**Kick-off: AC servo motor for machine tool feed axes**

A builder of machining centres wants a new AC servo motor for the feed axes of its mid-size machines. It will take 12,000 a year and drive them from its own amplifiers. The motor is mid-priced: cost matters, but a stopped machine costs the buyer more. No holding brake is needed.

Performance, in 40 °C air:
- 36 N m held at standstill without limit, and 90 N m peak
- 3 kW at 1500 rpm, and 2000 rpm top speed
- 1960 N radial load at the middle of the shaft's usable length, and 590 N axial
- 10,000 hours of bearing life at that load and 1500 rpm
- absolute position at power-up, at least 100,000 counts a turn, with turns still counted on a backup battery

It must fit existing machines:
- flange 174 mm square, pilot 114.3 mm (+0/-0.025), four M12 bolts on a 200 mm circle, tightened from the motor's side
- plain shaft, 35 mm (+0.01/0), 70 mm usable, ending 79 mm from the mounting face
- at most 320 mm behind that face, and 150 mm above the axis without the mating plugs
- 28 kg, with points for a hoist

It must also fit existing cabinets and cables:
- 200 V three-phase, 80 A peak
- power cable for an MS3102 22-22P receptacle
- ten-pin round push-pull feedback connector, carrying 5 V, 6 V battery and serial data

The motor sits in coolant spray and chips, so it needs IP65. Exposed metal must be bonded to earth at 0.1 ohm or less. A fitter should be able to change the position sensor without opening the motor itself.

We have our own winding, press, machining and assembly shops. Regular suppliers cover castings, forgings, mouldings, rubber, sheet metal, electronics, heat treatment and coatings.

**Design reasoning**

**What the axis asks**

Standstill torque heats the copper most: 36 N m for ever, with no fan to help. Peak torque, 90 N m, sizes the joints. The side load acts 44 mm ahead of the mounting face. With bearings centred 18 and 217 mm behind that face, the front one carries 1960 × 261/199 = 2,570 N and the rear one 610 N.

**Filling the 174 mm square**

The mounting bolts limit the body. Their 26 mm washer seats on the 200 mm circle reach in to 87 mm from the axis, and the flange's flats also lie at 87 mm. A regular octagon, 174 across flats, uses all of that room, and its corners take the tie screws.

A motor in an aluminium sleeve is the usual alternative. A 5 mm wall would take 5 mm from the slots' depth, about 127 of their 479 mm². So there is no housing: the painted lamination stack is the outer wall, and gives its heat straight to the air.

The stack is 156 mm long between its shoulders. At 120 mm it would save about 3 kg of stator steel, but need 1.3 times the current and make nearly 40% more heat under a smaller skin. I keep the length, so the mass misses 28 kg and stays open with the builder.

**Twelve coils and a needle's lane**

Eight poles and twelve slots allow one coil on each tooth. A distributed winding would have to span a pole pitch, about 51 mm at a radius of 65, and cross its neighbours outside the iron. A tooth coil only turns round a 14 mm tooth and stands 15 mm beyond the iron.

Each phase has four coils in parallel, each of 72 turns of 1.25 mm wire. A 2.4 mm needle winds them through 3.5 mm slot mouths and a 3 mm lane, which a felt separator fills afterwards. I estimate 1.76 N m per ampere hot, so standstill takes 36/1.76 = 20.5 A. With 0.13 ohm a phase hot, the loss is 3 × 20.5² × 0.13 = 164 W. At an estimated 3.2 W/K, of which the skin gives about 2.4 in still air and the flange must pass the rest into the machine, the frame settles near 91 °C.

**Holding sixteen magnets**

The magnets sit on the surface of two laminated packs, bonded on elastic adhesive. A carbon band is wound over them at 100 MPa. It is 0.4 mm thick, so it presses with 100 × 0.4/49.8 = 0.8 MPa, or 2.4 kN on the 3,000 mm² of each magnet and its share of resin. Centrifugal force at 2000 rpm is 0.099 × 0.0465 × 209² = 200 N. The band leaves a 0.9 mm air gap.

Cogging repeats every 15 degrees, so the two rows stand 7.5 degrees apart. One sheet serves both: its poles are turned by half that angle from the keyway, and the second pack is turned over. The packs are shrunk on the shaft, 0.01 to 0.095 mm tight, and the keys only clock them.

**Clamping a motor without a housing**

Four M6 tie screws, 210 mm long, run from the front bracket into the rear one. At 12 N m each gives 12/(0.2 × 0.006) = 10 kN. Friction then carries 40,000 × 0.15 × 0.085 = 510 N m across a stack face, against 90.

The welded stack is ground on a mandrel in its bore. That gives a 163 mm spigot at each end, true to the bore, and two square, bare shoulders. Each bracket has a matching register, at most 0.065 mm loose.

**Shaft, bearings and hot aluminium**

The front bearing must pass over the 38 mm seal land, so its bore is 40: a 6208. With the 590 N and the rear spring's 180 N both pulling forward, its equivalent load is 0.56 × 2,570 + 1.75 × 770 = 2,790 N. At a catalogue rating near 30 kN its life is (30/2.79)³ = 1,240 million turns, or 13,800 hours at 1500 rpm.

It locates the shaft. A collar and a circlip hold its inner ring; a shoulder and a screwed retainer hold its outer one. At 80 K of warming the aluminium seat outgrows the ring by about 80 × 10e-6 × 80 = 0.06 mm, more than its mean grip of 0.018. The ring therefore stands 0.15 mm proud, so that the retainer still clamps it.

The rear 6206 slides against a wave spring, and an O-ring in its seat stops it creeping round. The C45 shaft sees 1960 × 53/5,177 = 20 MPa in bending at the circlip groove, or about 60 if the groove's sharp corners triple it.

**Reading the angle beside a hot motor**

A code disc straight on the motor shaft would save parts. But the shaft grows about 207 × 11.5e-6 × 30 = 0.07 mm when 30 K hotter than the stack, half of the 0.15 mm gap between disc and mask. So the encoder is a separate module with its own bonded bearings. An Oldham slider drives it, and crush ribs in its slots take out backlash.

The disc has 1024 sine lines, each split 128 ways: 131,072 counts. Gray-code tracks name the line at power-up. A magnet on the spindle, two turn sensors beside it on the board and a controller count turns on the battery. The sensors stand a quarter turn apart, because one alone could not tell which way the shaft turns. The board's parts are made for 125 °C; its warmest socket should reach about 109 °C at rated load.

**Leads, earth and coolant**

A ring-shaped board behind the coils joins their tails in four copper planes: three phases and the star. Its socket meets a plug in the rear bracket, so that bracket comes off without unsoldering. Three short leads run from there to the power receptacle.

The earth lead ends on a bare boss in the rear bracket. Bare shoulders and two spring pins at each end carry earth through the welded stack to the front bracket. The eight feedback wires lie in a loop, so the cap can be laid aside before they are unplugged.

Nitrile gaskets, squeezed from 1.5 to 1.2 mm, close the cap and connector base. O-rings close the encoder spigot and feedback receptacle. A lip seal closes the shaft.

**Tools that 12,000 a year pay for**

One progressive die makes every stator sheet, and punches the rotor sheet from its middle. The brackets are A356, gravity die cast: their solid lugs and bosses would trap pores in pressure die casting, and this alloy takes a T6 treatment. The thin encoder and connector bases are pressure die cast in A380. Insulators, cap and slider are moulded, with draft on their walls. The slider's slots are milled afterwards, because the nip on the tongue is only 0.05 mm. Bearings, receptacles, magnets and standard screws are bought; the long tie screws are cold headed for this motor.

**Building it against the magnets' pull**

The front bearing and retainer go into the front bracket, then the rotor and circlip. The rotor is held between centres while the stator comes down four guide rods in its tie holes. The pre-wired rear bracket follows, then the tie screws and the shaft seal. Slider, encoder and cap come last. To change the encoder, a fitter removes eight cap screws, two plugs and four screws.

**Check against the brief**

- 36 N m at standstill: to be tested, with the frame near 91 °C if the machine takes its share of the heat, which the builder must confirm.
- 90 N m peak: to be tested; I estimate 94 at 80 A, a thin margin. Saturation and demagnetising with hot magnets must be computed first.
- 3 kW at 1500 rpm: to be tested, with the frame near 100 °C.
- 2000 rpm: to be tested. The winding gives back about 173 V at 1500 rpm, so the amplifier must weaken the field above about 1700; the builder has yet to say whether it can.
- Shaft loads: met. With the groove's notch, 60 MPa of bending and 26 of shear at peak torque make √(60² + 3 × 26²) = 75 MPa, against about 200 for C45 in fatigue.
- Bearing life: met for fatigue at 13,800 hours, with radial and axial load together; grease life in a hot frame is to be tested.
- Position: met for counts, at 131,072 a turn; counting turns on the battery is to be tested.
- Flange, pilot, bolts, shaft and connectors: met.
- Length: met, 282 mm of 320. Height: met, 133 mm of 150.
- Mass: missed, at an estimated 30.1 kg against 28. This is the price of the long, cooler stack. Peak torque lets the stack shrink only to 156 × 90/94 = 149 mm, which saves about 1 kg, so the builder must agree to 30.1 kg before I release the motor.
- Hoist: met, with two M8 eye bolt holes; a DIN 580 bolt carries 140 kg straight up, or 95 at 45 degrees.
- IP65: to be tested. The cap presses its gasket on a strip under 2 mm wide; if that leaks, the rim must widen inward. The shaft's lip runs hotter than the frame, above nitrile's usual 100 °C, so it needs fluoro rubber.
- Earth bond: to be tested on every motor. The connector base and power receptacle are painted, so their contact faces must be masked bare.
- Sensor change: met, from behind the cap; the new sensor's zero must then be set.
- Cost: not costed. The 38 × 90 × 8 shaft seal is moulded to order, and needle winding is slow: the winders needed for 144,000 coils a year must be worked out too.

design.py (build123d, millimetres) builds the pieces and their assembly, and ends with product, the parts list, where each made piece names the folder of its shop programs. Its other words: bodies: what moves as one, the first standing still; joins: how the copies of a body hold; joints: a tree, each at 0 in the pose drawn; cables: drawn only; order: each copy with the way it comes from, and how far; show: about six seconds of the product at work; stands: false if it is held, hung or bolted down; mounted: what a wall, door or bench holds; part_of: the larger machine; carries: the load of its use; yearly: how many are made in a year; spec: the ratings, loads, sizes and flows of such a product; drives: what moves each axis; tools: tool points with their payload; tolerances: datums, sizes and fits that matter, by piece. Part 1 of 3:

FILE: design.py
"""AC servo motor, 174 mm flange: 36 N m at stall, 2000 rpm, absolute encoder, no brake.

Pieces are drawn as seen from behind: z runs back from the mounting face, y is up.
"""
import functools
import math

from build123d import *


# ---------------------------------------------------------------- body
ACROSS = 174                    # flange square, and the body's octagon across flats
CORNER_R = 4
FRONT_L, STACK_L, REAR_L = 44, 156, 52
STACK_END = FRONT_L + STACK_L
BODY_END = STACK_END + REAR_L
STOCK = 1                       # on the brackets' machined faces
DRAFT, CORE_DRAFT, CAST_R = 0.8, 1.5, 1.5
INNER_ACROSS = 164.6            # room for the end turns
TIE_R, TIE_ANGLE = 86.3, 22.5   # tie screws stand in every second corner
TIE_D, TIE_L, TIE_CLEAR = 6, 210, 6.6       # length
TIE_HEAD = (10, 6, 5, 3.3)      # across, high, key, depth of the socket
TIE_BORE_D, TIE_BORE_DEPTH = 11, 8
TIE_THREAD, TIE_ROLLED = 21, 28  # in the rear bracket and on the screw
CORNER_BOSS_D = 12.6
REGISTER_D, REGISTER_PLAY, REGISTER_DEPTH = 163, 0.03, 3.2   # the stack's spigots (h6) stand in both brackets (H7)
SPRING_PIN_D, SPRING_PIN_L, SPRING_PIN_WALL = 5, 20, 1      # ISO 8752, half in a bracket and half in the stack
SPRING_PIN_GRIP = 0.04          # it is drawn a little into its holes; free, it is 5.4 across
SPRING_PIN_ANGLES = (TIE_ANGLE + 45, TIE_ANGLE + 225)
RIB_T, RIB_R = 4, 1
LEAD_IN, EDGE_BREAK = 0.5, 0.4
PITCH = {2.5: 0.45, 3: 0.5, 4: 0.7, 6: 1.0, 8: 1.25}
CLEAR = {2.2: 2.5, 2.5: 2.7, 3: 3.4, 4: 4.5}
DRILL_POINT = 140

# ---------------------------------------------------------------- front bracket
FLANGE_T, FLANGE_CUT, FLANGE_BLEND = 8.5, 11.5, 10
MOUNT_PCD, MOUNT_D = 200, 13.5  # for M12 bolts
MOUNT_BOSS_D, MOUNT_BOSS_END = 29, 18
MOUNT_CORE_D = 8.5              # as cast
SPOT_D, SPOT_DEPTH = 26, 1      # bare seats for ISO 7089 M12 washers, with room for a socket wrench
SPOT_ARC, SPOT_ARC_AT_LUG = 120, 70     # their rims are broken so far to each side, up to the barrel or the lifting lug
PILOT_D, PILOT_H, PILOT_CHAMFER = 114.29, 3.2, 1    # 114.3 +0/-0.025
FRONT_LUG_X, FRONT_LUG_Z = -50, 19.5
REAR_LUG_X, REAR_LUG_Z = 52, 24
LUG_R, LIFT_D, LIFT_THREAD = 10, 8, 14      # for DIN 580 M8 eye bolts, whose shank is 13 long
FRONT_FLOOR, FRONT_RIB_END = 4, 22
FRONT_BOSS_D = 90
SEAL_D, SEAL_W, SEAL_LAND_D = 90, 8, 38
SEAL_GRIP = 0.3                             # its rubber rim is so much larger than the bore (ISO 6194)
SEAL_GROOVE = (22.5, 26, 4)                 # inner radius, outer radius, depth
SEAL_MARK_R, SEAL_MARK_L, SEAL_MARK_GAP, SEAL_MARKS, SEAL_MARK_ANGLE = 35.5, 4.6, 3.4, 10, 5.5

# ---------------------------------------------------------------- bearings
FRONT_BEARING = (40, 80, 18)    # 6208
REAR_BEARING = (30, 62, 16)     # 6206
SMALL_BEARING = (8, 16, 5)      # 688
FRONT_BEARING_Z, REAR_BEARING_Z = 9, 209
FRONT_BEARING_MIDDLE = FRONT_BEARING_Z + FRONT_BEARING[2] / 2
FRONT_BEARING_END = FRONT_BEARING_Z + FRONT_BEARING[2]
REAR_BEARING_END = REAR_BEARING_Z + REAR_BEARING[2]
BEARING_GRIP = 0.005            # k5 on the shaft
FRONT_SEAT_D = FRONT_BEARING[1] - 0.024     # N7; hot aluminium lets go of the ring, and the retainer holds it then
REAR_SEAT_D = REAR_BEARING[1] + 0.01        # H6: the ring slides as the shaft grows
SMALL_SEAT_D = SMALL_BEARING[1] + 0.025     # all four rings are bonded under preload
JOURNAL_D = SMALL_BEARING[0] - 0.025
FRONT_SHOULDER_D = 73
RETAINER_D, RETAINER_T, RETAINER_PCD, RETAINER_THREAD = 105, 2.5, 93, 9
RETAINER_SEAT_Z = FRONT_BEARING_END - 0.15  # the ring stands proud, so that the narrowest one is still clamped
CLIP_T, CLIP_GROOVE_D, CLIP_GROOVE_W = 1.75, 37.5, 1.85     # DIN 471, 40
CREEP_Z = REAR_BEARING_Z + REAR_BEARING[2] / 2      # an O-ring there keeps the sliding ring from creeping round
WAVE_D, WAVE_BORE, WAVE_T, WAVE_ROOM, WAVE_PRESS = 61, 49.5, 0.6, 3, 0.3

# ---------------------------------------------------------------- shaft
SHAFT_D, SHAFT_OUT, SHAFT_USABLE, SHAFT_CHAMFER = 35.005, 79, 70, 2     # 35 +0.01/0
SHAFT_BLEND_L = 4
FRONT_SEAT_START = 2
COLLAR_D, CORE_BORE, SHRINK = 50, 44, 0.05
REAR_COLLAR_D = 37
SHAFT_END = REAR_BEARING_END
TONGUE_D, TONGUE_W, TONGUE_H = 22, 6, 5
FRONT_CENTRE, REAR_CENTRE = (3.15, 6.7, 7), (2, 4.25, 4.5)  # DIN 332 A: pilot, mouth, depth
KEY_W, KEY_L, KEY_PLAY, KEY_DEPTH, KEYWAY_R = 6, 70, 0.2, 3.5, 24.8     # DIN 6885 A; the keys only clock the packs

# ---------------------------------------------------------------- stator
SHEET = 0.5
SHEETS = round(STACK_L / SHEET)
# The die piles sheets to a measured height, which it meets within half a sheet. The welded stack is then ground on a mandrel in its bore:
# both spigots, and both shoulders to STACK_L +-0.05. That leaves the shoulders square, parallel and bare.
SPIGOT_SHEETS, FACE_CUT = 5, SHEET / 2
SHOULDER_BREAK = 0.2            # the front shoulder stands 0.6 proud of the drafted bracket
REGISTER_H = SPIGOT_SHEETS * SHEET + FACE_CUT
IRON_Z, IRON_END = FRONT_L - REGISTER_H, STACK_END + REGISTER_H
IRON_L = IRON_END - IRON_Z
SLOTS, BORE_D = 12, 102
HALF_PITCH = 180 / SLOTS
TOOTH_W, TOOTH_ROOT = 14, 76
SHOE_BACK, SLOT_MOUTH, SLOT_R = 53.5, 3.5, 1
NEEDLE_LANE = 3                 # between two coils; the winder's needle is 2.4 across and lays one wire
LINER_T, LINER_PROUD = 0.5, 3
WEDGE_T, WEDGE_W, WEDGE_L = 1, 12.4, IRON_L + 8     # it laps each of the liner's lips by 4.4
SEPARATOR_W, SEPARATOR_L, STRIP_R = 22.5, IRON_L + 22, 2
SADDLE_T, SADDLE_R = 4, 1
INSULATOR_WALL, INSULATOR_H, FRONT_LIP_H = 1.8, 16.5, 11
COIL_START, COIL_END = SHOE_BACK + LINER_T + WEDGE_T, TOOTH_ROOT - LINER_T
TURNS, COIL_WIRE_D, TAIL_R, TAIL_PITCH, TAIL_OUT = 72, 1.25, 69, 8, 1.2     # a coil's two tails stand through the connection board
THERMISTOR_TOOTH, THERMISTOR_R, THERMISTOR_H = 150, 58, 2.5

# ---------------------------------------------------------------- connection board and the stator's plug
RING_BOARD_D, RING_BOARD_HOLE, RING_BOARD_T = 156, 78, 1.6
RING_BOARD_Z = IRON_END + INSULATOR_H
RING_BOARD_TOP = RING_BOARD_Z + RING_BOARD_T
PEG_D, PEG_R, PEG_ANGLES, PEG_PLAY = 3.2, 78.1, (30, 210, 300), 0.3     # the pegs stand clear of the insulator's gates
SOLDER_PLAY, SENSOR_HOLE_D = 0.25, 3
DRAWER_Y, DRAWER_L, DRAWER_W, DRAWER_WALL, DRAWER_PLAY = 46, 46, 12, 1.8, 0.4   # a blind-mate drawer connector
DRAWER_SOCKET_H, DRAWER_FLOOR, DRAWER_NOSE, DRAWER_BODY = 10, 2, 8, 7
CONTACT_D, CONTACT_L, CONTACT_PITCH, CONTACT_TAIL = 3, 6, 11, 3
SENSOR_WAY, *PHASE_WAYS = [CONTACT_PITCH * (k - 1.5) for k in range(4)]
DRAWER_EARS, DRAWER_EAR_T, DRAWER_BOSS_D, DRAWER_SEAT_Z, DRAWER_THREAD = 57, 2.5, 8.4, 34, 6.5
DRAWER_PLUG_Z = STACK_END + DRAWER_SEAT_Z - DRAWER_EAR_T

# ---------------------------------------------------------------- rotor
POLES, SKEW = 8, 7.5
CORE_D, CORE_RIB_W, CORE_RIB_H = 86, 1.6, 1
CORE_HOLE_D, CORE_HOLE_R = 12, 32
PACK_L = STACK_L / 2
PACK_MIDDLES = (FRONT_L + PACK_L / 2, STACK_END - PACK_L / 2)
MAGNET_T, MAGNET_EDGE, MAGNET_L = 6.5, 2, PACK_L - 0.5
GLUE = 0.05
MAGNET_BED = 0.2                # elastic silicone adhesive: 80 K shears it by a fifth at a magnet's ends, which is 0.3 MPa
CROWN_D = CORE_D + 2 * (MAGNET_BED + MAGNET_T)
SLEEVE_D, SLEEVE_GRIP = 100.2, 0.04     # wound on at 100 MPa, it presses each magnet down with 2.4 kN, against 200 N at top speed
FILLER_ANGLE = 17               # to each side of a rib
PLATE_T, PLATE_D = 3, CROWN_D
BALANCE_HOLES, BALANCE_D, BALANCE_R = 12, 6, 38

# ---------------------------------------------------------------- rear bracket
WEB_Z, WEB_T, PAD_Z = 41, 3.5, 45
PAD_D, SPIGOT_D, SPIGOT_L = 96, 52, 5
REAR_BOSS_D, REAR_RIB_Z = 72, 31
RIM_INNER_ACROSS = 161
ENCODER_PCD, ENCODER_THREAD = 80, 8
CAP_THREAD = 9
EARTH_R, EARTH_ANGLE, EARTH_Z, EARTH_THREAD = 70, 122, 30, 8
EARTH_BOSS_D, TERMINAL_T, TERMINAL_L, TERMINAL_H = 9.6, 0.8, 16.5, 2.6
EARTH_WASHER = (9, 4.3, 0.5)                # DIN 137 M4, pressed flat
GROMMET_AT, GROMMET_D = (SENSOR_WAY, 60), 8     # for the thermistor's two wires

# ---------------------------------------------------------------- power connector
POWER_Z, POWER_PAD_Y = 24, 90
POWER_THREAD, POWER_RIB_W, POWER_RIB_Y = 7.2, 8, 78.5   # blind holes, over two ribs
RISER_W, RISER_H, RISER_R, RISER_BORE = 42, 20.5, 4, 32.5
GASKET_T, GASKET_FITTED, GASKET_D = 1.5, 1.2, 38.5      # 50 Shore A
POWER_FLANGE, POWER_FLANGE_T, POWER_HOLES = 41.3, 3.2, 31.75    # MS3102, shell 22
POWER_THREAD_D, POWER_SHELL_H, POWER_BORE = 34.9, 19, 30.5      # 1 3/8-18 UNEF
POWER_BACK_D, POWER_BACK_L = 31.5, 9
PIN_D, PIN_PITCH, CUP_L = 3.6, 10.5, 6
POWER_Y = POWER_PAD_Y + RISER_H

# ---------------------------------------------------------------- encoder
ENCODER_Z = STACK_END + PAD_Z
BASE_STOCK = 0.5
SLIDER_W, SLIDER_WEB, SLIDER_JAW_T, SLIDER_LEAD_IN, SLIDER_STOCK = 20, 3, 4, 0.8, 0.2
SLIDER_FLOAT, SLIDER_ROOM = 0.75, 0.2       # at each tongue: along the axis, and between the slot's flanks
CRUSH_PITCH, CRUSH_R, CRUSH_BLEND = 16, 1, 3    # two crush ribs on each flank
CRUSH_NIP = 0.05                            # across two ribs; the milled widths scatter by 0.04, so some of it is always left
# The spindle's tongue enters the slider before the spigot closes the bore, and turns itself in from 9 degrees off.
# Should it miss, the encoder stands 7.25 proud, and its screws don't reach their threads.
SPINDLE_TONGUE_H, TONGUE_LEAD_IN, TONGUE_LEAD_ANGLE = 8, 1, 30
SPIGOT_PLAY = 0.03
BASE_D, BASE_WALL, BASE_FLOOR, BASE_H = 60, 3, 3.5, 20
EAR_W, HUB_D, HUB_H, HUB_SHOULDER_D = 11, 23, 14, 14
POST_R, POST_D, POST_ANGLES, POST_THREAD = 27, 7, (30, 150, 270), 6
DOWEL_D, DOWEL_L, DOWEL_DEPTH, DOWEL_ANGLES = 2.5, 8, 5, (60, 240)     # they locate the board, and with it the mask
DOWEL_HOLE, DOWEL_PLAY = DOWEL_D - 0.02, 0.05
RING_CORD, RING_GROOVE_W, RING_GROOVE_DEPTH, RING_Z = 1.5, 2.1, 1.15, -2.4
TRACK_R, LAMP_D, LAMP_Z, LAMP_SEAT, LAMP_H, LAMP_LEAD_Z, NOTCH_W = 18, 5, 3, 3, 11, 10, 8
SPINDLE_HUB_D, SPINDLE_SHOULDER_D, SPINDLE_SHOULDER, SPINDLE_HUB_T, SPINDLE_END = 20, 10.4, 0.5, 2, 19.5
TURN_MAGNET_D, TURN_MAGNET_H, TURN_MAGNET_SEAT = 6, 3, 1.5
TURN_SENSOR_R, TURN_SENSOR_ANGLES = 8.5, (45, 135)      # a quarter turn apart, beside the board's hole
CONTROLLER_R, CONTROLLER_ANGLE = 14, 270
DISC_D, DISC_BORE, DISC_T, DISC_Z, DISC_FLANGE_D, DISC_HUB_BORE = 44, 14, 1, 16.5, 24, 8
DISC_PLAY = 0.15                # a side, to centre its tracks in
MASK_T, MASK_GAP = 0.5, 0.15
SENSOR_L, SENSOR_W = 8, 6
BOARD_D, BOARD_HOLE, BOARD_T = 61, 12, 1.6
BOARD_Z = ENCODER_Z + BASE_H
# The board's sockets are Molex DuraClik, made for 125 C. Their plugs take wire of 22 AWG; its ETFE sheath bears 150 C.
SOCKET_PITCH, SOCKET_SIDE, SOCKET_H, SOCKET_FRONT, SOCKET_BACK, SOCKET_FLOOR = 2, 3, 6.4, 5, 4.4, 0.8
PLUG_SIDE, PLUG_H, PLUG_IN, PLUG_OUT, WIRE_D = 1.8, 3.6, 7, 5.5, 1.2
LATCH_AT, LATCH_Z, LATCH_W, LATCH_H, LATCH_L, LATCH_T = 1, 5.6, 2.4, 0.5, 1.8, 0.5
SIGNAL_SOCKET_R, SMALL_SOCKET_R = 23, 24.5
SIGNAL_ANGLE, THERMISTOR_ANGLE, LAMP_ANGLE = 90, 180, 0

# ---------------------------------------------------------------- cap and label
CAP_Z = BODY_END + GASKET_FITTED
CAP_RIM_H, CAP_WALL, CAP_DRAFT = 13, 2.5, 1
DOME_D, DOME_H = 102, 29
CAP_WELL_D, CAP_SEAT, CAP_FOOT_D = 8, 2.2, 7
SIGNAL_Y, SIGNAL_FLANGE, SIGNAL_FLANGE_T, SIGNAL_HOLES = 66, 22, 2.5, 16
SIGNAL_SHELL_D, SIGNAL_SHELL_H, SIGNAL_BACK_D, SIGNAL_BACK_L = 15.6, 13, 12, 9
SIGNAL_PILOT_DEPTH = 8
CAP_GASKET_ACROSS = ACROSS - 1.2
LABEL_W, LABEL_L, LABEL_R, LABEL_Z, LABEL_T = 54, 60, 1.5, 167, 0.2

# ---------------------------------------------------------------- limits: nominal size, lower and upper deviation
OUTPUT_LIMITS, PILOT_LIMITS = (round(SHAFT_D), 0, 0.01), (round(PILOT_D, 1), -0.025, 0)
FRONT_JOURNAL_LIMITS, REAR_JOURNAL_LIMITS = (FRONT_BEARING[0], 0.002, 0.013), (REAR_BEARING[0], 0.002, 0.011)    # k5
FRONT_SEAT_LIMITS = (FRONT_BEARING[1], -0.039, -0.009)  # N7
REAR_SEAT_LIMITS = (REAR_BEARING[1], 0, 0.019)  # H6
REGISTER_LIMITS = (REGISTER_D, 0, 0.04)         # H7
CORE_BORE_LIMITS = (CORE_BORE, -0.04, 0.035)    # as punched; the widest bore still grips the shaft

LOW = (Align.CENTER, Align.CENTER, Align.MIN)
HIGH = (Align.CENTER, Align.CENTER, Align.MAX)
CUT = Mode.SUBTRACT


def sin(angle):
    return math.sin(math.radians(angle))


def cos(angle):
    return math.cos(math.radians(angle))


def tan(angle):
    return math.tan(math.radians(angle))


def polar(radius, angle):
    return radius * cos(angle), radius * sin(angle)


def ring_of(radius, count, first=0):
    return [polar(radius, first + 360 / count * k) for k in range(count)]


def square_of(pitch):
    return [(x * pitch / 2, y * pitch / 2) for x, y in ((1, 1), (-1, 1), (-1, -1), (1, -1))]


def at_z(points, z):
    return [(x, y, z) for x, y in points]


TIE_HOLES = ring_of(TIE_R, 4, TIE_ANGLE)
CORNERS = ring_of(TIE_R, 8, TIE_ANGLE)
SPRING_PIN_HOLES = [polar(TIE_R, a) for a in SPRING_PIN_ANGLES]
MOUNT_HOLES = ring_of(MOUNT_PCD / 2, 4, 45)
SPOT_RIMS = [(a - (SPOT_ARC_AT_LUG if a == 135 else SPOT_ARC), a + SPOT_ARC) for a in range(45, 360, 90)]
RETAINER_HOLES = ring_of(RETAINER_PCD / 2, 4, TIE_ANGLE)
ENCODER_HOLES = ring_of(ENCODER_PCD / 2, 4, 45)
POST_HOLES = [polar(POST_R, a) for a in POST_ANGLES]
DOWEL_HOLES = [polar(POST_R, a) for a in DOWEL_ANGLES]
EARTH_AT = polar(EARTH_R, EARTH_ANGLE)
PEGS = [polar(PEG_R, a) for a in PEG_ANGLES]
DRAWER_SCREWS = [(way * DRAWER_EARS / 2, DRAWER_Y) for way in (1, -1)]
SENSOR_HOLE_AT = polar(THERMISTOR_R - THERMISTOR_H * sin(HALF_PITCH), THERMISTOR_TOOTH)
SIGNAL_SCREWS = [(x, SIGNAL_Y + y) for x, y in square_of(SIGNAL_HOLES)]


def top_plane(y, x=0, z=0):
    """A plane that faces up at height y."""
    return Plane(origin=(x, y, z), x_dir=(1, 0, 0), z_dir=(0, 1, 0))


def body_top(z):
    """Height of a bracket's drafted top, z behind its parting face."""
    return ACROSS / 2 - (z + STOCK) * tan(DRAFT)


def section(*corners):
    """A half section for turning, from (radius, z) or (radius, z, fillet) corners."""
    with BuildSketch(Plane.XZ) as half:
        with BuildLine():
            Polyline([c[:2] for c in corners], close=True)
        make_face()
        for corner in corners:
            if len(corner) > 2:
                fillet(half.vertices().sort_by_distance((*corner[:2], 0))[0], corner[2])
    return half.sketch


def octagon(across, z=0, corner=CORNER_R):
    with BuildSketch(Plane.XY.offset(z)) as outline:
        RegularPolygon(across / 2, 8, major_radius=False, rotation=22.5)
        fillet(outline.vertices(), corner)
    return outline.sketch


def room_outline(across, z=0, boss=CORNER_BOSS_D, blend=2.5):
    """The inside of an eight-sided wall, with a boss in each corner."""
    with BuildSketch(Plane.XY.offset(z)) as outline:
        RegularPolygon(across / 2, 8, major_radius=False, rotation=22.5)
        with Locations(CORNERS):
            Circle(boss / 2, mode=CUT)
        fillet(outline.vertices(), blend)
    return outline.sketch


def inside_corners(part):
    """The sharp edges that lie in a hollow."""
    faces = {}
    for face in part.faces():
        for edge in face.edges():
            faces.setdefault(edge, []).append(face)
    corners = []
    for edge, pair in faces.items():
        step = pair[0].normal_at(edge @ 0.5) - pair[-1].normal_at(edge @ 0.5)
        if step.length > 0.3 and part.is_inside(edge @ 0.5 + step * 0.05):
            corners.append(edge)
    return corners


def drill_depth(d, thread):
    """Depth of a tap hole at its full diameter; the lifting holes end just short of the inside, and take a bottoming tap."""
    return thread + (1.6 if d == LIFT_D else 3) * PITCH[d]


def point_of(d):
    return d / 2 / tan(DRILL_POINT / 2)


def core_of(d):
    return round((d - PITCH[d]) * 20 + 0.1) / 20


def mouth_of(d):
    return d + (1.6 if d == LIFT_D else 0.4)


@functools.cache
def tapped_hole(d, thread):
    """A blind tapped hole, from its mouth at z = 0 toward -z."""
    core, deep, mouth = core_of(d), drill_depth(d, thread), mouth_of(d)
    with BuildPart() as hole:
        revolve(section((0, 1), (mouth / 2, 1), (mouth / 2, 0), (d / 2, (d - mouth) / 2), (d / 2, -thread), (core / 2, -thread),
                        (core / 2, -deep), (0, -deep - point_of(core))), Axis.Z)
    return hole.part


@functools.cache
def dowel_hole():
    """Reamed, with room for the drill's point under the dowel."""
    r, drill = DOWEL_HOLE / 2, DOWEL_D - 0.2
    with BuildPart() as hole:
        revolve(section((0, 0), (DOWEL_D / 2 + 0.3, 0), (r, -0.3), (r, -DOWEL_DEPTH - 1.5), (drill / 2, -DOWEL_DEPTH - 1.5), (drill / 2, -DOWEL_DEPTH - 2),
                        (0, -DOWEL_DEPTH - 2 - point_of(drill))), Axis.Z)
    return hole.part


@functools.cache
def spring_pin_hole():
    r, deep = SPRING_PIN_D / 2, SPRING_PIN_L / 2
    with BuildPart() as hole:
        revolve(section((0, 0), (r + 0.3, 0), (r, -0.3), (r, -deep), (0, -deep - point_of(SPRING_PIN_D))), Axis.Z)
    return hole.part


def register_profile(face, way):
    """A bracket's recess for the stack's spigot, from its mouth inward; it has a land on each of the eight corner bosses."""
    r, floor = (REGISTER_D + REGISTER_PLAY) / 2, face + way * REGISTER_DEPTH
    return [(r + LEAD_IN, face), (r, face + way * LEAD_IN), (r, floor, 0.4), (r - 4, floor)]


# ================================================================ brackets
def flange_outline(z=0):
    with BuildSketch(Plane.XY.offset(z)) as outline:
        Rectangle(ACROSS, ACROSS)
        chamfer(outline.vertices(), FLANGE_CUT)
        fillet(outline.vertices(), FLANGE_BLEND)
    return outline.sketch


@functools.cache
def front_bracket_casting():
    s, seal_floor = STOCK, SEAL_W - PILOT_H
    with BuildPart() as room:
        extrude(room_outline(INNER_ACROSS, FRONT_L + s), FRONT_FLOOR - FRONT_L - s, taper=CORE_DRAFT)
        fillet(room.edges().group_by(Axis.Z)[0], CAST_R)
    with BuildPart() as casting:
        # the barrel's four slanted walls, the lifting lug and the bosses under the mounting bolts, blended into the flange
        with BuildSketch(Plane.XY.offset(-s)):
            Rectangle(ACROSS, ACROSS, rotation=45)
        extrude(amount=FRONT_L + 2 * s, taper=DRAFT)
        with Locations((0, 0, -s)):
            Box(2 * ACROSS, 2 * ACROSS, FLANGE_T + s, align=LOW)
        with BuildSketch(Plane.XY.offset(FLANGE_T)):
            with PolarLocations(MOUNT_PCD / 2 - 6, 4, 45):
                SlotCenterToCenter(12, MOUNT_BOSS_D)
        extrude(amount=MOUNT_BOSS_END - FLANGE_T, taper=2)
        with BuildSketch(top_plane(ACROSS / 2 - 32)) as lug:
            side, back = FRONT_LUG_X - LUG_R, -FRONT_LUG_Z - LUG_R
            Polygon((side - 0.6, -1), (side, back), (-10, back), (-10, -1), align=None)
            fillet(lug.vertices().sort_by_distance((side, back, 0))[0], LUG_R - 2)
        extrude(amount=38)
        fillet(inside_corners(casting.part), CAST_R)
        extrude(flange_outline(-s), FRONT_L + 2 * s, taper=DRAFT, mode=Mode.INTERSECT)
        add(room.part, mode=CUT)
        # pilot and bearing boss
        revolve(section((0, -PILOT_H - s), (PILOT_D / 2 + s, -PILOT_H - s), (PILOT_D / 2 + s + 0.2, -s), (PILOT_D / 2 + s + 0.2, FRONT_FLOOR),
                        (FRONT_BOSS_D / 2 + 6, FRONT_FLOOR, 3), (FRONT_BOSS_D / 2 + 0.6, FRONT_FLOOR + 6, 3), (FRONT_BOSS_D / 2, FRONT_BEARING_END + s),
                        (0, FRONT_BEARING_END + s)), Axis.Z)
        # ribs, and bosses for the retainer's screws
        with BuildSketch(Plane.XY.offset(FRONT_FLOOR - 1)):
            with PolarLocations(63, 8, TIE_ANGLE):
                Rectangle(42, RIB_T + 0.6)
        extrude(amount=FRONT_RIB_END - FRONT_FLOOR + 1, taper=2.5)
        with Locations(at_z(RETAINER_HOLES, FRONT_FLOOR - 1)):
            Cone(5.4, 4.5, FRONT_BEARING_END + s - FRONT_FLOOR + 1, align=LOW)
        fillet([e for e in inside_corners(casting.part) if e.center().Z < 0 or math.hypot(e.center().X, e.center().Y) < INNER_ACROSS / 2], RIB_R)
        # cored bores and holes
        revolve(section((0, -PILOT_H - s), (SEAL_D / 2 - s, -PILOT_H - s), (SEAL_D / 2 - s - 0.4, seal_floor - s, CAST_R), (FRONT_SHOULDER_D / 2 - s, seal_floor - s),
                        (FRONT_SHOULDER_D / 2 - s - 0.2, FRONT_BEARING_Z - 2), (FRONT_SHOULDER_D / 2 - s, FRONT_BEARING_Z + s),
                        (FRONT_SEAT_D / 2 - s - 0.6, FRONT_BEARING_Z + s, CAST_R), (FRONT_SEAT_D / 2 - s, FRONT_BEARING_END + s),
                        (0, FRONT_BEARING_END + s)), Axis.Z, mode=CUT)
        with Locations(at_z(MOUNT_HOLES, -s)):
            Cone(MOUNT_CORE_D / 2, MOUNT_CORE_D / 2 - 0.7, MOUNT_BOSS_END + s, align=LOW, mode=CUT)
    return casting.part


def make_front_bracket():
    c, seal_floor = LEAD_IN, SEAL_W - PILOT_H
    with BuildPart() as bracket:
        add(front_bracket_casting())
        # mounting face, pilot, seal bore, shoulder, bearing seat, register and stack face
        revolve(section((0, -6), (ACROSS, -6), (ACROSS, 0), (PILOT_D / 2, 0, 0.4), (PILOT_D / 2, PILOT_CHAMFER - PILOT_H), (PILOT_D / 2 - PILOT_CHAMFER, -PILOT_H),
                        (SEAL_D / 2 + c, -PILOT_H), (SEAL_D / 2, c - PILOT_H), (SEAL_D / 2, seal_floor, 0.4), (FRONT_SHOULDER_D / 2, seal_floor),
                        (FRONT_SHOULDER_D / 2, FRONT_BEARING_Z), (FRONT_SEAT_D / 2, FRONT_BEARING_Z), (FRONT_SEAT_D / 2, RETAINER_SEAT_Z - c),
                        (FRONT_SEAT_D / 2 + c, RETAINER_SEAT_Z), (RETAINER_D / 2, RETAINER_SEAT_Z), (RETAINER_D / 2, FRONT_L - REGISTER_DEPTH),
                        *register_profile(FRONT_L, -1)[::-1], (ACROSS, FRONT_L), (ACROSS, FRONT_L + 2), (0, FRONT_L + 2)), Axis.Z, mode=CUT)
        mounting_face = bracket.faces().filter_by(Plane.XY).filter_by_position(Axis.Z, -0.1, 0.1)[0]
        chamfer(mounting_face.outer_wire().edges(), EDGE_BREAK)
        with Locations(at_z(MOUNT_HOLES, 0)):
            Cylinder(MOUNT_D / 2, MOUNT_BOSS_END, align=LOW, mode=CUT)
            Cone(MOUNT_D / 2 + c, MOUNT_D / 2, c, align=LOW, mode=CUT)
        with Locations(at_z(MOUNT_HOLES, MOUNT_BOSS_END - SPOT_DEPTH)):     # one of them runs through the lifting lug's flank
            Cylinder(SPOT_D / 2, FRONT_L, align=LOW, mode=CUT)
            Cone(MOUNT_D / 2, MOUNT_D / 2 + c, c, align=HIGH, mode=CUT)
        rim = section((SPOT_D / 2 - c, -c - EDGE_BREAK), (SPOT_D / 2 + EDGE_BREAK + c, c), (SPOT_D / 2 - c, c))
        for at, (first, last) in zip(at_z(MOUNT_HOLES, MOUNT_BOSS_END), SPOT_RIMS):
            revolve(Location(at, (0, 0, first)) * rim, Axis(at, (0, 0, 1)), last - first, mode=CUT)
        with Locations(at_z(TIE_HOLES, 0)):
            Cylinder(TIE_BORE_D / 2, TIE_BORE_DEPTH, align=LOW, mode=CUT)
            Cone(TIE_BORE_D / 2 + EDGE_BREAK, TIE_BORE_D / 2, EDGE_BREAK, align=LOW, mode=CUT)
            Cylinder(TIE_CLEAR / 2, FRONT_L, align=LOW, mode=CUT)
        with Locations(at_z(SPRING_PIN_HOLES, FRONT_L)):
            add(spring_pin_hole(), mode=CUT)
        with Locations(at_z(RETAINER_HOLES, RETAINER_SEAT_Z)):
            add(tapped_hole(4, RETAINER_THREAD), mode=CUT)
        with Locations(top_plane(body_top(FRONT_LUG_Z), FRONT_LUG_X, FRONT_LUG_Z).location):
            add(tapped_hole(LIFT_D, LIFT_THREAD), mode=CUT)
    return bracket.part


def lead_window():
    with BuildPart() as window:
        with Locations(top_plane(POWER_PAD_Y + STOCK, z=POWER_Z).location):
            Cone(RISER_BORE / 2 - 2.1, RISER_BORE / 2 - 1.3, 14, align=HIGH)
    return window.part


@functools.cache
def rear_bracket_casting():
    s, boss_z, shoulder_z = STOCK, REAR_BEARING_Z - STACK_END, REAR_BEARING_END + WAVE_ROOM - STACK_END
    with BuildPart() as room:
        extrude(room_outline(INNER_ACROSS, -s), WEB_Z + s, taper=CORE_DRAFT)
        fillet(room.edges().group_by(Axis.Z)[-1], CAST_R)
    with BuildPart() as tray:
        extrude(room_outline(RIM_INNER_ACROSS, REAR_L + s), WEB_Z + WEB_T - REAR_L - s, taper=3.5)
        fillet(tray.edges().group_by(Axis.Z)[0], CAST_R)
    with BuildPart() as casting:
        # the four slanted walls with the lifting lug, cut flush by the four square ones
        with BuildSketch(Plane.XY.offset(-s)):
            Rectangle(ACROSS, ACROSS, rotation=45)
        extrude(amount=REAR_L + 2 * s, taper=DRAFT)
        with BuildSketch(top_plane(ACROSS / 2 - 32, REAR_LUG_X - 20, REAR_LUG_Z)):
            SlotCenterToCenter(40, 2 * LUG_R + 1.6)
        extrude(amount=38, taper=1.5)
        fillet(inside_corners(casting.part), CAST_R)
        with BuildSketch(Plane.XY.offset(-s)):
            Rectangle(ACROSS, ACROSS)
        extrude(amount=REAR_L + 2 * s, taper=DRAFT, mode=Mode.INTERSECT)
        fillet(casting.edges().filter_by(lambda e: e.bounding_box().size.Z > REAR_L), CORNER_R)     # the stack's blended edges run on to the cap
        # pad under the power connector
        with BuildSketch(top_plane(ACROSS / 2 - 2, z=POWER_Z)):
            RectangleRounded(RISER_W + 1, RISER_W + 1, RISER_R + 0.5)
        extrude(amount=POWER_PAD_Y + s - ACROSS / 2 + 2, taper=3)
        add([room.part, tray.part], mode=CUT)
        # bearing boss and encoder pad
        revolve(section((0, boss_z - s), (REAR_BOSS_D / 2, boss_z - s), (REAR_BOSS_D / 2 + 0.7, WEB_Z + 1), (PAD_D / 2 + 0.3, WEB_Z + 1), (PAD_D / 2 + 0.3, WEB_Z + WEB_T),
                        (PAD_D / 2, PAD_Z + s), (0, PAD_Z + s)), Axis.Z)
        # ribs, and bosses for the encoder's, the earth's, the stator plug's and the connector's screws
        with BuildSketch(Plane.XY.offset(WEB_Z + 1)):
            with PolarLocations(61.5, 4, 45):
                Rectangle(44, RIB_T + 0.4)
        extrude(amount=REAR_RIB_Z - WEB_Z - 1, taper=3)
        with Locations(at_z(ENCODER_HOLES, WEB_Z + 1)):
            Cone(4.6, 5.3, WEB_Z + 2 - REAR_RIB_Z, align=HIGH)
        with Locations((*EARTH_AT, WEB_Z + 1)):
            Cone(EARTH_BOSS_D / 2, EARTH_BOSS_D / 2 + 0.7, WEB_Z + 1 + s - EARTH_Z, align=HIGH)
        with Locations(at_z(DRAWER_SCREWS, WEB_Z + 1)):
            Cone(DRAWER_BOSS_D / 2, DRAWER_BOSS_D / 2 + 0.4, WEB_Z + 1 - DRAWER_SEAT_Z, align=HIGH)
        with BuildSketch(Plane.XY.offset(WEB_Z + 1)):
            with Locations([(way * POWER_HOLES / 2, POWER_RIB_Y) for way in (1, -1)]):
                RectangleRounded(POWER_RIB_W, 7, 3, align=(Align.CENTER, Align.MIN))
        extrude(amount=2 - WEB_Z, taper=CORE_DRAFT)
        fillet(inside_corners(casting.part), RIB_R)
        # cored bores and the window for the leads
        revolve(section((0, boss_z - s), (REAR_SEAT_D / 2 - s, boss_z - s), (REAR_SEAT_D / 2 - s - 0.7, shoulder_z - s, CAST_R), (SPIGOT_D / 2 - s, shoulder_z - s),
                        (SPIGOT_D / 2 - s - 0.35, PAD_Z - SPIGOT_L), (SPIGOT_D / 2 - s, PAD_Z + s), (0, PAD_Z + s)), Axis.Z, mode=CUT)
        add(lead_window(), mode=CUT)
    return casting.part


def make_rear_bracket():
    c, boss_z, shoulder_z = LEAD_IN, REAR_BEARING_Z - STACK_END, REAR_BEARING_END + WAVE_ROOM - STACK_END
    with BuildPart() as bracket:
        add(rear_bracket_casting())
        # stack face, register, bearing seat, encoder spigot bore, pad and rim
        revolve(section((0, -2), (ACROSS, -2), (ACROSS, 0), *register_profile(0, 1), (PAD_D / 2, REGISTER_DEPTH), (PAD_D / 2, boss_z),
                        (REAR_SEAT_D / 2 + c, boss_z), (REAR_SEAT_D / 2, boss_z + c),
                        (REAR_SEAT_D / 2, shoulder_z, 0.4), (SPIGOT_D / 2, shoulder_z), (SPIGOT_D / 2, PAD_Z - 1), (SPIGOT_D / 2 + c, PAD_Z), (PAD_D / 2 + 2, PAD_Z),
                        (PAD_D / 2 + 2, REAR_L), (ACROSS, REAR_L), (ACROSS, REAR_L + 2), (0, REAR_L + 2)), Axis.Z, mode=CUT)
        with Locations((0, 0, CREEP_Z - STACK_END)):
            Cylinder(REAR_BEARING[1] / 2 + RING_GROOVE_DEPTH, RING_GROOVE_W, mode=CUT)
        with Locations([Location((*p, 0), (180, 0, 0)) for p in TIE_HOLES]):
            add(tapped_hole(TIE_D, TIE_THREAD), mode=CUT)
        with Locations([Location((*p, 0), (180, 0, 0)) for p in SPRING_PIN_HOLES]):
            add(spring_pin_hole(), mode=CUT)
        with Locations([Location((*p, DRAWER_SEAT_Z), (180, 0, 0)) for p in DRAWER_SCREWS]):
            add(tapped_hole(3, DRAWER_THREAD), mode=CUT)
        with Locations(Location((*EARTH_AT, EARTH_Z), (180, 0, 0))):
            Cylinder(EARTH_BOSS_D / 2 + 1, 2 * STOCK, align=LOW, mode=CUT)  # faced bare
            add(tapped_hole(4, EARTH_THREAD), mode=CUT)
        with Locations(at_z(CORNERS, REAR_L)):
            add(tapped_hole(4, CAP_THREAD), mode=CUT)
        with Locations(at_z(ENCODER_HOLES, PAD_Z)):
            add(tapped_hole(4, ENCODER_THREAD), mode=CUT)
        with Locations((*GROMMET_AT, WEB_Z + WEB_T)):
            Cylinder(GROMMET_D / 2, WEB_T + 1, align=HIGH, mode=CUT)
        with Locations(top_plane(body_top(REAR_LUG_Z), REAR_LUG_X, REAR_LUG_Z).location):
            add(tapped_hole(LIFT_D, LIFT_THREAD), mode=CUT)
        with Locations(top_plane(POWER_PAD_Y, z=POWER_Z).location):
            Box(RISER_W + 4, RISER_W + 4, 2 * STOCK, align=LOW, mode=CUT)
            with Locations(square_of(POWER_HOLES)):
                add(tapped_hole(3, POWER_THREAD), mode=CUT)
    return bracket.part


def make_tie_screw():
    """Head and socket as ISO 4762 M6; no standard screw is so long."""
    head, high, key, deep = TIE_HEAD
    with BuildPart() as screw:
        revolve(section((0, high), (head / 2, high, 0.6), (head / 2, 0, 0.3), (TIE_D / 2, 0, 0.25), (TIE_D / 2, 0.6 - TIE_L), (TIE_D / 2 - 0.6, -TIE_L), (0, -TIE_L)), Axis.Z)
        with BuildSketch(Plane.XY.offset(high)):
            RegularPolygon(key / 2, 6, major_radius=False)
        extrude(amount=-deep, mode=CUT)
    return screw.part


def make_retainer():
    with BuildPart() as retainer:
        with BuildSketch():
            Circle(RETAINER_D / 2)
            Circle(FRONT_SHOULDER_D / 2, mode=CUT)
            with Locations(RETAINER_HOLES):
                Circle(CLEAR[4] / 2, mode=CUT)
        extrude(amount=RETAINER_T)
    return retainer.part


# ================================================================ stator
def slot_corners(inset=0):
    """Half a slot that lies on +x: where the tooth's flank meets the shoe and the yoke, and the slot's deepest point."""
    side, shoe, root = TOOTH_W / 2 + inset, SHOE_BACK + inset, TOOTH_ROOT - inset
    return [(shoe, shoe * tan(HALF_PITCH) - side / cos(HALF_PITCH)),
            (root * cos(HALF_PITCH) + side * sin(HALF_PITCH), root * sin(HALF_PITCH) - side * cos(HALF_PITCH)),
            (root / cos(HALF_PITCH), 0)]


def slot_outline():
    """Corners of a slot and its mouth, with their radii."""
    shoe, root, deepest = slot_corners()
    half = [(BORE_D / 2 - 2, SLOT_MOUTH / 2, 0), (SHOE_BACK, SLOT_MOUTH / 2, 0), (*shoe, SLOT_R), (*root, SLOT_R)]
    return [(x, -y, r) for x, y, r in half] + [(*deepest, SLOT_R)] + half[::-1]


def slot_sketch():
    with BuildSketch() as slot:
        Polygon([c[:2] for c in slot_outline()], align=None)
        fillet([slot.vertices().sort_by_distance((x, y, 0))[0] for x, y, r in slot_outline() if r], SLOT_R)
    return slot.sketch


def make_stator_lamination():
    with BuildPart() as sheet:
        with BuildSketch():
            add(octagon(ACROSS))
            Circle(BORE_D / 2, mode=CUT)
            with PolarLocations(0, SLOTS, HALF_PITCH):
                add(slot_sketch(), mode=CUT)
            with Locations(TIE_HOLES):
                Circle(TIE_CLEAR / 2, mode=CUT)
            with Locations(ring_of(TIE_R, 4, SPRING_PIN_ANGLES[0])):
                Circle(SPRING_PIN_D / 2, mode=CUT)
        extrude(amount=SHEET)
    return sheet.part


def face_lamination(z):
    """The last whole sheet at one end of the stack: the shoulder is ground into it, from z upward."""
    with BuildPart() as sheet:
        add(make_stator_lamination())
        with BuildSketch(Plane.XY.offset(z)):
            Circle(ACROSS)
            Circle(REGISTER_D / 2, mode=CUT)
        extrude(amount=FACE_CUT, mode=CUT)
    return sheet.part


def make_front_face_lamination():
    with BuildPart() as sheet:
        add(face_lamination(0))
        shoulder = sheet.faces().filter_by(Plane.XY).group_by(Axis.Z)[1][0]
        chamfer(shoulder.outer_wire().edges(), SHOULDER_BREAK)
    return sheet.part


def make_rear_face_lamination():
    return face_lamination(SHEET - FACE_CUT)


def make_spigot_lamination():
    with BuildPart() as sheet:
        add(make_stator_lamination())
        Cylinder(REGISTER_D / 2, SHEET, align=LOW, mode=Mode.INTERSECT)
    return sheet.part


def liner_path(inset):
    """A face of the liner in section: from one side of the mouth along the shoe's back, round the slot's bottom, and back to the other."""
    shoe, root, deepest = slot_corners(inset)
    half = [(shoe[0], SLOT_MOUTH / 2), shoe, root]
    return [(x, -y) for x, y in half] + [deepest] + half[::-1]


def make_slot_liner():
    """It covers all the slot's steel before winding. Copper is 3 mm from iron at its ends, and over 4 mm round the wedge."""
    with BuildPart() as liner:
        with BuildSketch(Plane.XY.offset(-LINER_PROUD)):
            with BuildLine():
                FilletPolyline(liner_path(0), radius=SLOT_R)
                FilletPolyline(liner_path(LINER_T), radius=SLOT_R - LINER_T)
                Line(liner_path(0)[0], liner_path(LINER_T)[0])
                Line(liner_path(0)[-1], liner_path(LINER_T)[-1])
            make_face()
        extrude(amount=IRON_L + 2 * LINER_PROUD)
    return liner.part


def make_slot_wedge():
    with BuildPart() as wedge:
        with BuildSketch():
            RectangleRounded(WEDGE_L, WEDGE_W, STRIP_R)
        extrude(amount=WEDGE_T)
    return wedge.part


def make_phase_separator():
    """It fills the needle's lane, and braces both coils once it is soaked with varnish."""
    with BuildPart() as separator:
        with BuildSketch():
            RectangleRounded(SEPARATOR_L, SEPARATOR_W, STRIP_R)
        extrude(amount=NEEDLE_LANE)
    return separator.part


def insulator_body(lip_h):
    """A saddle on each tooth, between a lip at the bore and a wall at the yoke."""
    ease = 0.05
    with BuildPart() as saddle:
        with BuildSketch(Plane.YZ.offset(BORE_D / 2 + 1)) as across:
            Trapezoid(TOOTH_W - 2 * ease, SADDLE_T, 89, align=(Align.CENTER, Align.MIN))
            fillet(across.vertices().group_by(Axis.Y)[-1], SADDLE_R)
        extrude(amount=TOOTH_ROOT - BORE_D / 2)
        with BuildPart():
            lean = lip_h * tan(1)
            revolve(section((BORE_D / 2 + 0.3, 0), (SHOE_BACK, 0), (SHOE_BACK - lean, lip_h), (BORE_D / 2 + 0.3 + lean, lip_h)), Axis.Z)
            with BuildSketch(Plane.YZ) as lip:
                Trapezoid(TOOTH_W + 8, lip_h, 85, align=(Align.CENTER, Align.MIN))
                fillet(lip.vertices().group_by(Axis.Y)[-1], 3)
            extrude(amount=BORE_D, mode=Mode.INTERSECT)
    with BuildPart() as insulator:
        with BuildSketch() as wall:
            RegularPolygon(TOOTH_ROOT + INSULATOR_WALL, SLOTS, major_radius=False, rotation=HALF_PITCH)
            fillet(wall.vertices(), SLOT_R + INSULATOR_WALL)
        extrude(amount=INSULATOR_H, taper=0.7)
        with BuildSketch(Plane.XY.offset(INSULATOR_H)) as inside:
            RegularPolygon(TOOTH_ROOT + ease + INSULATOR_H * tan(0.7), SLOTS, major_radius=False, rotation=HALF_PITCH)
            fillet(inside.vertices(), SLOT_R)
        extrude(amount=-INSULATOR_H, taper=0.7, mode=CUT)
        with PolarLocations(0, SLOTS):
            add(saddle.part)
    return insulator.part


def make_front_insulator():
    return insulator_body(FRONT_LIP_H)


def make_rear_insulator():
    """Lips and wall carry the connection board, and three pegs clock it."""
    with BuildPart() as insulator:
        add(insulator_body(INSULATOR_H))
        with Locations(PEGS):
            Cone(PEG_D / 2 + 0.2, PEG_D / 2, INSULATOR_H + 2 * RING_BOARD_T, align=LOW)
        chamfer(insulator.edges().group_by(Axis.Z)[-1], LEAD_IN)
    return insulator.part


def coil_build(radius):
    """Room for the winding on a tooth, so far from the axis."""
    return radius * tan(HALF_PITCH) - NEEDLE_LANE / 2 / cos(HALF_PITCH) - TOOTH_W / 2 - LINER_T


def make_coil():
    """One wire in layers round the tooth on +x: its 72 turns take five layers, of a room that holds 96."""
    width, length, r = TOOTH_W + 2 * LINER_T, IRON_L + 2 * SADDLE_T, SADDLE_R
    with BuildPart() as coil:
        for radius in (COIL_START, COIL_END):
            with BuildSketch(Plane.YZ.offset(radius)):
                with Locations((0, IRON_L / 2)):
                    RectangleRounded(width + 2 * coil_build(radius), length + 2 * coil_build(radius), r + coil_build(radius))
        loft(ruled=True)
        with BuildSketch(Plane.YZ.offset(COIL_START)):
            with Locations((0, IRON_L / 2)):
                RectangleRounded(width, length, r)
        extrude(amount=COIL_END - COIL_START, mode=CUT)
        with BuildSketch(Plane.XY.offset(-2 * INSULATOR_H)):
            with Locations([(COIL_END, way * width / 2) for way in (1, -1)]):
                Rectangle(SLOT_R, SLOT_R, rotation=45)
        extrude(amount=IRON_L + 4 * INSULATOR_H, mode=CUT)
        with BuildSketch(Plane.XY.offset(IRON_L + SADDLE_T + 1)):
            with Locations([(TAIL_R, way * TAIL_PITCH / 2) for way in (1, -1)]):
                Circle(COIL_WIRE_D / 2)
        extrude(amount=INSULATOR_H + RING_BOARD_T + TAIL_OUT - SADDLE_T - 1)
    return coil.part

def make_connection_board():
    """Its four copper layers are the three phases and the star. It closes round the bearing's boss, and so walls the leads off from the rotor."""
    with BuildPart() as board:
        with BuildSketch():
            Circle(RING_BOARD_D / 2)
            Circle(RING_BOARD_HOLE / 2, mode=CUT)
            with Locations(PEGS):
                Circle((PEG_D + PEG_PLAY) / 2, mode=CUT)
            with PolarLocations(TAIL_R, SLOTS):
                with GridLocations(0, TAIL_PITCH, 1, 2):
                    Circle((COIL_WIRE_D + SOLDER_PLAY) / 2, mode=CUT)
            with Locations([(x, DRAWER_Y) for x in PHASE_WAYS]):
                Circle((CONTACT_D + SOLDER_PLAY) / 2, mode=CUT)
            with Locations(SENSOR_HOLE_AT):
                Circle(SENSOR_HOLE_D / 2, mode=CUT)
        extrude(amount=RING_BOARD_T)
    return board.part


# ================================================================ rotor
def shaft_profile(grind=0):
    """(radius, z[, fillet]) from the tip to the tail; grind is the stock on the ground diameters."""
    out, land = SHAFT_D / 2 + grind, SEAL_LAND_D / 2 + grind
    front, rear = (FRONT_BEARING[0] + BEARING_GRIP) / 2 + grind, (REAR_BEARING[0] + BEARING_GRIP) / 2 + grind
    core, blend_z = (CORE_BORE + SHRINK) / 2 + grind, SHAFT_USABLE - SHAFT_OUT
    return [(out - SHAFT_CHAMFER - grind, -SHAFT_OUT), (out, SHAFT_CHAMFER + grind - SHAFT_OUT), (out, blend_z), (land, blend_z + SHAFT_BLEND_L),
            (land, FRONT_SEAT_START - 1), (front, FRONT_SEAT_START), (front, FRONT_BEARING_END, 0.4), (COLLAR_D / 2 - LEAD_IN, FRONT_BEARING_END),
            (COLLAR_D / 2, FRONT_BEARING_END + LEAD_IN), (COLLAR_D / 2, FRONT_L - PLATE_T - LEAD_IN), (COLLAR_D / 2 - LEAD_IN, FRONT_L - PLATE_T),
            (core, FRONT_L - PLATE_T, 0.4), (core, STACK_END + PLATE_T + 1), (core - 0.6, STACK_END + PLATE_T + 3), (REAR_COLLAR_D / 2, STACK_END + PLATE_T + 3, 0.4),
            (REAR_COLLAR_D / 2, REAR_BEARING_Z - LEAD_IN), (REAR_COLLAR_D / 2 - LEAD_IN, REAR_BEARING_Z), (rear, REAR_BEARING_Z, 0.4),
            (rear, SHAFT_END - 1), (rear - LEAD_IN, SHAFT_END), (TONGUE_D / 2, SHAFT_END, 0.4), (TONGUE_D / 2, SHAFT_END + TONGUE_H - LEAD_IN),
            (TONGUE_D / 2 - LEAD_IN, SHAFT_END + TONGUE_H)]


def centre_hole(pilot, mouth, depth):
    cone = (mouth - pilot) / 2 / tan(30)
    return [(mouth / 2, 0), (pilot / 2, cone), (pilot / 2, depth), (0, depth + pilot / 2 / tan(59))]


def make_shaft():
    tail = SHAFT_END + TONGUE_H
    with BuildPart() as shaft:
        revolve(section(*[(r, z - SHAFT_OUT) for r, z in centre_hole(*FRONT_CENTRE)][::-1], *shaft_profile(),
                        *[(r, tail - z) for r, z in centre_hole(*REAR_CENTRE)]), Axis.Z)
        # circlip groove, key seats and the tongue that drives the encoder
        with BuildSketch(Plane.XY.offset(FRONT_BEARING_Z)):
            Circle(COLLAR_D / 2)
            Circle(CLIP_GROOVE_D / 2, mode=CUT)
        extrude(amount=-CLIP_GROOVE_W, mode=CUT)
        with BuildSketch(top_plane(CORE_BORE / 2 - KEY_DEPTH)):
            with Locations([(0, -z) for z in PACK_MIDDLES]):
                SlotOverall(KEY_L + KEY_PLAY, KEY_W, rotation=90)
        extrude(amount=KEY_W, mode=CUT)
        with Locations([(0, way * (TONGUE_W + TONGUE_D) / 2, SHAFT_END) for way in (1, -1)]):
            Box(TONGUE_D + 2, TONGUE_D, TONGUE_H, align=LOW, mode=CUT)
    return shaft.part


def make_rotor_lamination():
    """The keyway lies on +y. The poles are turned by half the skew, so that the pack that is turned over gets all of it."""
    with BuildPart() as sheet:
        with BuildSketch():
            Circle(CORE_D / 2)
            with PolarLocations(CORE_D / 2, POLES, SKEW / 2):
                RectangleRounded(2 * CORE_RIB_H, CORE_RIB_W, 0.3)
            Circle(CORE_BORE / 2, mode=CUT)
            with Locations((0, KEYWAY_R / 2)):
                RectangleRounded(KEY_W + 2 * GLUE, KEYWAY_R, 0.3, mode=CUT)
            with PolarLocations(CORE_HOLE_R, POLES, SKEW / 2 + 180 / POLES):
                Circle(CORE_HOLE_D / 2, mode=CUT)
        extrude(amount=SHEET)
    return sheet.part


def magnet_section():
    """An arc on +x whose crown is thicker than its edges."""
    seat = CORE_D / 2 + MAGNET_BED
    edge = seat + MAGNET_EDGE
    foot, top = [180 / POLES - math.degrees(math.asin((CORE_RIB_W / 2 + GLUE) / r)) for r in (seat, edge)]
    with BuildSketch() as arc:
        with BuildLine():
            ThreePointArc(polar(seat, -foot), (seat, 0), polar(seat, foot))
            Line(polar(seat, foot), polar(edge, top))
            ThreePointArc(polar(edge, top), (CROWN_D / 2, 0), polar(edge, -top))
            Line(polar(edge, -top), polar(seat, -foot))
        make_face()
    return arc.sketch


def make_magnet():
    with BuildPart() as magnet:
        extrude(magnet_section(), MAGNET_L / 2, both=True)
    return magnet.part


def make_rotor_filler():
    """Resin over the rib on +x: it wedges two magnets, and makes the rotor round under the sleeve."""
    with BuildPart() as filler:
        with BuildSketch():
            Polygon(polar(CROWN_D, -FILLER_ANGLE), polar(CROWN_D, FILLER_ANGLE), (0, 0), align=None)
            Circle(CROWN_D / 2, mode=Mode.INTERSECT)
            Circle(CORE_D / 2 + CORE_RIB_H + GLUE, mode=CUT)
            with PolarLocations(0, 2, -180 / POLES, 360 / POLES, endpoint=True):
                add(magnet_section(), mode=CUT)
        extrude(amount=MAGNET_L / 2, both=True)
    return filler.part


def make_end_plate():
    with BuildPart() as plate:
        with BuildSketch():
            Circle(PLATE_D / 2)
            Circle(CORE_BORE / 2, mode=CUT)
            with PolarLocations(BALANCE_R, BALANCE_HOLES):
                Circle(BALANCE_D / 2, mode=CUT)
        extrude(amount=PLATE_T)
        chamfer(plate.edges().filter_by(GeomType.CIRCLE).filter_by(lambda e: abs(e.radius - CORE_BORE / 2) < 0.01).sort_by(Axis.Z)[0], LEAD_IN)
    return plate.part


# ================================================================ encoder
SLIDER_SIDES = ((-1, 0, TONGUE_H), (1, 90, SPINDLE_TONGUE_H))   # way, direction of the slot, height of its jaws


def coupling_slider_moulding():
    gap = TONGUE_W - 2 * SLIDER_STOCK
    with BuildPart() as moulding:
        with BuildSketch():
            RectangleRounded(SLIDER_W, SLIDER_W, 2)
        extrude(amount=SLIDER_WEB / 2, both=True, taper=1)
        for way, angle, high in SLIDER_SIDES:
            with BuildSketch(Plane.XY.rotated((0, 0, angle)).offset(way * SLIDER_WEB / 2)):
                with GridLocations(0, gap + SLIDER_JAW_T, 1, 2):
                    RectangleRounded(SLIDER_W - 0.4, SLIDER_JAW_T, 0.8)
            extrude(amount=way * high, taper=0.6)
            with BuildSketch(Plane.YZ.rotated((0, 0, angle))):  # lead-in
                with Locations((0, way * (SLIDER_WEB / 2 + high))):
                    RegularPolygon(TONGUE_W / 2 + SLIDER_LEAD_IN, 4)
            extrude(amount=SLIDER_W, both=True, mode=CUT)
    return moulding.part


def slider_slot():
    """A slot along x. Its flanks stand clear of the tongue, and its four ribs nip it."""
    with BuildSketch() as slot:
        Rectangle(SLIDER_W + 8, TONGUE_W + SLIDER_ROOM)
        with GridLocations(CRUSH_PITCH, TONGUE_W - CRUSH_NIP + 2 * CRUSH_R, 2, 2):
            Circle(CRUSH_R, mode=CUT)
        fillet(slot.vertices().filter_by_position(Axis.X, -SLIDER_W / 2, SLIDER_W / 2), CRUSH_BLEND)
    return slot.sketch


def make_coupling_slider():
    """An Oldham block: two pairs of solid jaws cross on a web, and their ribs hold each greased tongue without backlash.

    It gives about 600 N m/rad, and 300 once its nip has worn away; the encoder's 2.1 kg mm2 ring on that at 1.9 kHz or more.
    """
    with BuildPart() as slider:
        add(coupling_slider_moulding())
        for way, angle, high in SLIDER_SIDES:
            with BuildSketch(Plane.XY.rotated((0, 0, angle)).offset(way * SLIDER_WEB / 2)):
                add(slider_slot())
            extrude(amount=way * high, mode=CUT)
    return slider.part


@functools.cache
def encoder_base_casting():
    s, seat, wall_h = BASE_STOCK, SMALL_BEARING[1] / 2 - BASE_STOCK, BASE_H - 1
    inner, spigot = BASE_D / 2 - BASE_WALL, SPIGOT_D / 2
    with BuildPart() as casting:
        revolve(section((0, -s), (spigot - 4.5, -s, 1), (spigot - 4.2, -SPIGOT_L - s), (spigot + s, -SPIGOT_L - s), (spigot + s + 0.2, -s), (BASE_D / 2, -s),
                        (BASE_D / 2 - 0.4, wall_h), (inner + 0.2, wall_h), (inner - 0.5, BASE_FLOOR, 1.2), (HUB_D / 2 + 0.6, BASE_FLOOR, 1.2),
                        (HUB_D / 2, HUB_H + s), (0, HUB_H + s)), Axis.Z)
        with BuildSketch(Plane.XY.offset(-s)):
            with PolarLocations(ENCODER_PCD / 2 - 10, 4, 45):
                SlotCenterToCenter(20, EAR_W)
        extrude(amount=BASE_FLOOR + s, taper=2.5)
        with Locations(at_z(POST_HOLES + DOWEL_HOLES, -s)):
            Cone(POST_D / 2 + 0.6, POST_D / 2 - 0.1, BASE_H + 2 * s, align=LOW)
        # the lamp's seat, and a notch for its leads
        with BuildSketch(Plane.XY.offset(BASE_FLOOR - 1)):
            with Locations((TRACK_R + 0.75, 0)):
                Rectangle(inner - HUB_D / 2 + 3, NOTCH_W + 2)
        extrude(amount=LAMP_Z + LAMP_SEAT - BASE_FLOOR + 1, taper=5)
        with BuildSketch(Plane.YZ.offset(inner - 2)) as notch:
            with Locations((0, LAMP_Z + LAMP_SEAT)):
                Trapezoid(NOTCH_W - 1, BASE_H, 93, align=(Align.CENTER, Align.MIN))
            fillet(notch.vertices().group_by(Axis.Y)[0], 1)
        extrude(amount=BASE_WALL + 3, mode=CUT)
        fillet(inside_corners(casting.part), 0.8)
        # cored bore
        revolve(section((0, -s), (seat + 0.15, -s), (seat - 0.2, SMALL_BEARING[2] - s), (HUB_SHOULDER_D / 2 - s, SMALL_BEARING[2] - s), (HUB_SHOULDER_D / 2 - s - 0.2, HUB_H / 2),
                        (HUB_SHOULDER_D / 2 - s, HUB_H - SMALL_BEARING[2] + s), (seat - 0.2, HUB_H - SMALL_BEARING[2] + s), (seat + 0.15, HUB_H + s), (0, HUB_H + s)), Axis.Z, mode=CUT)
    return casting.part
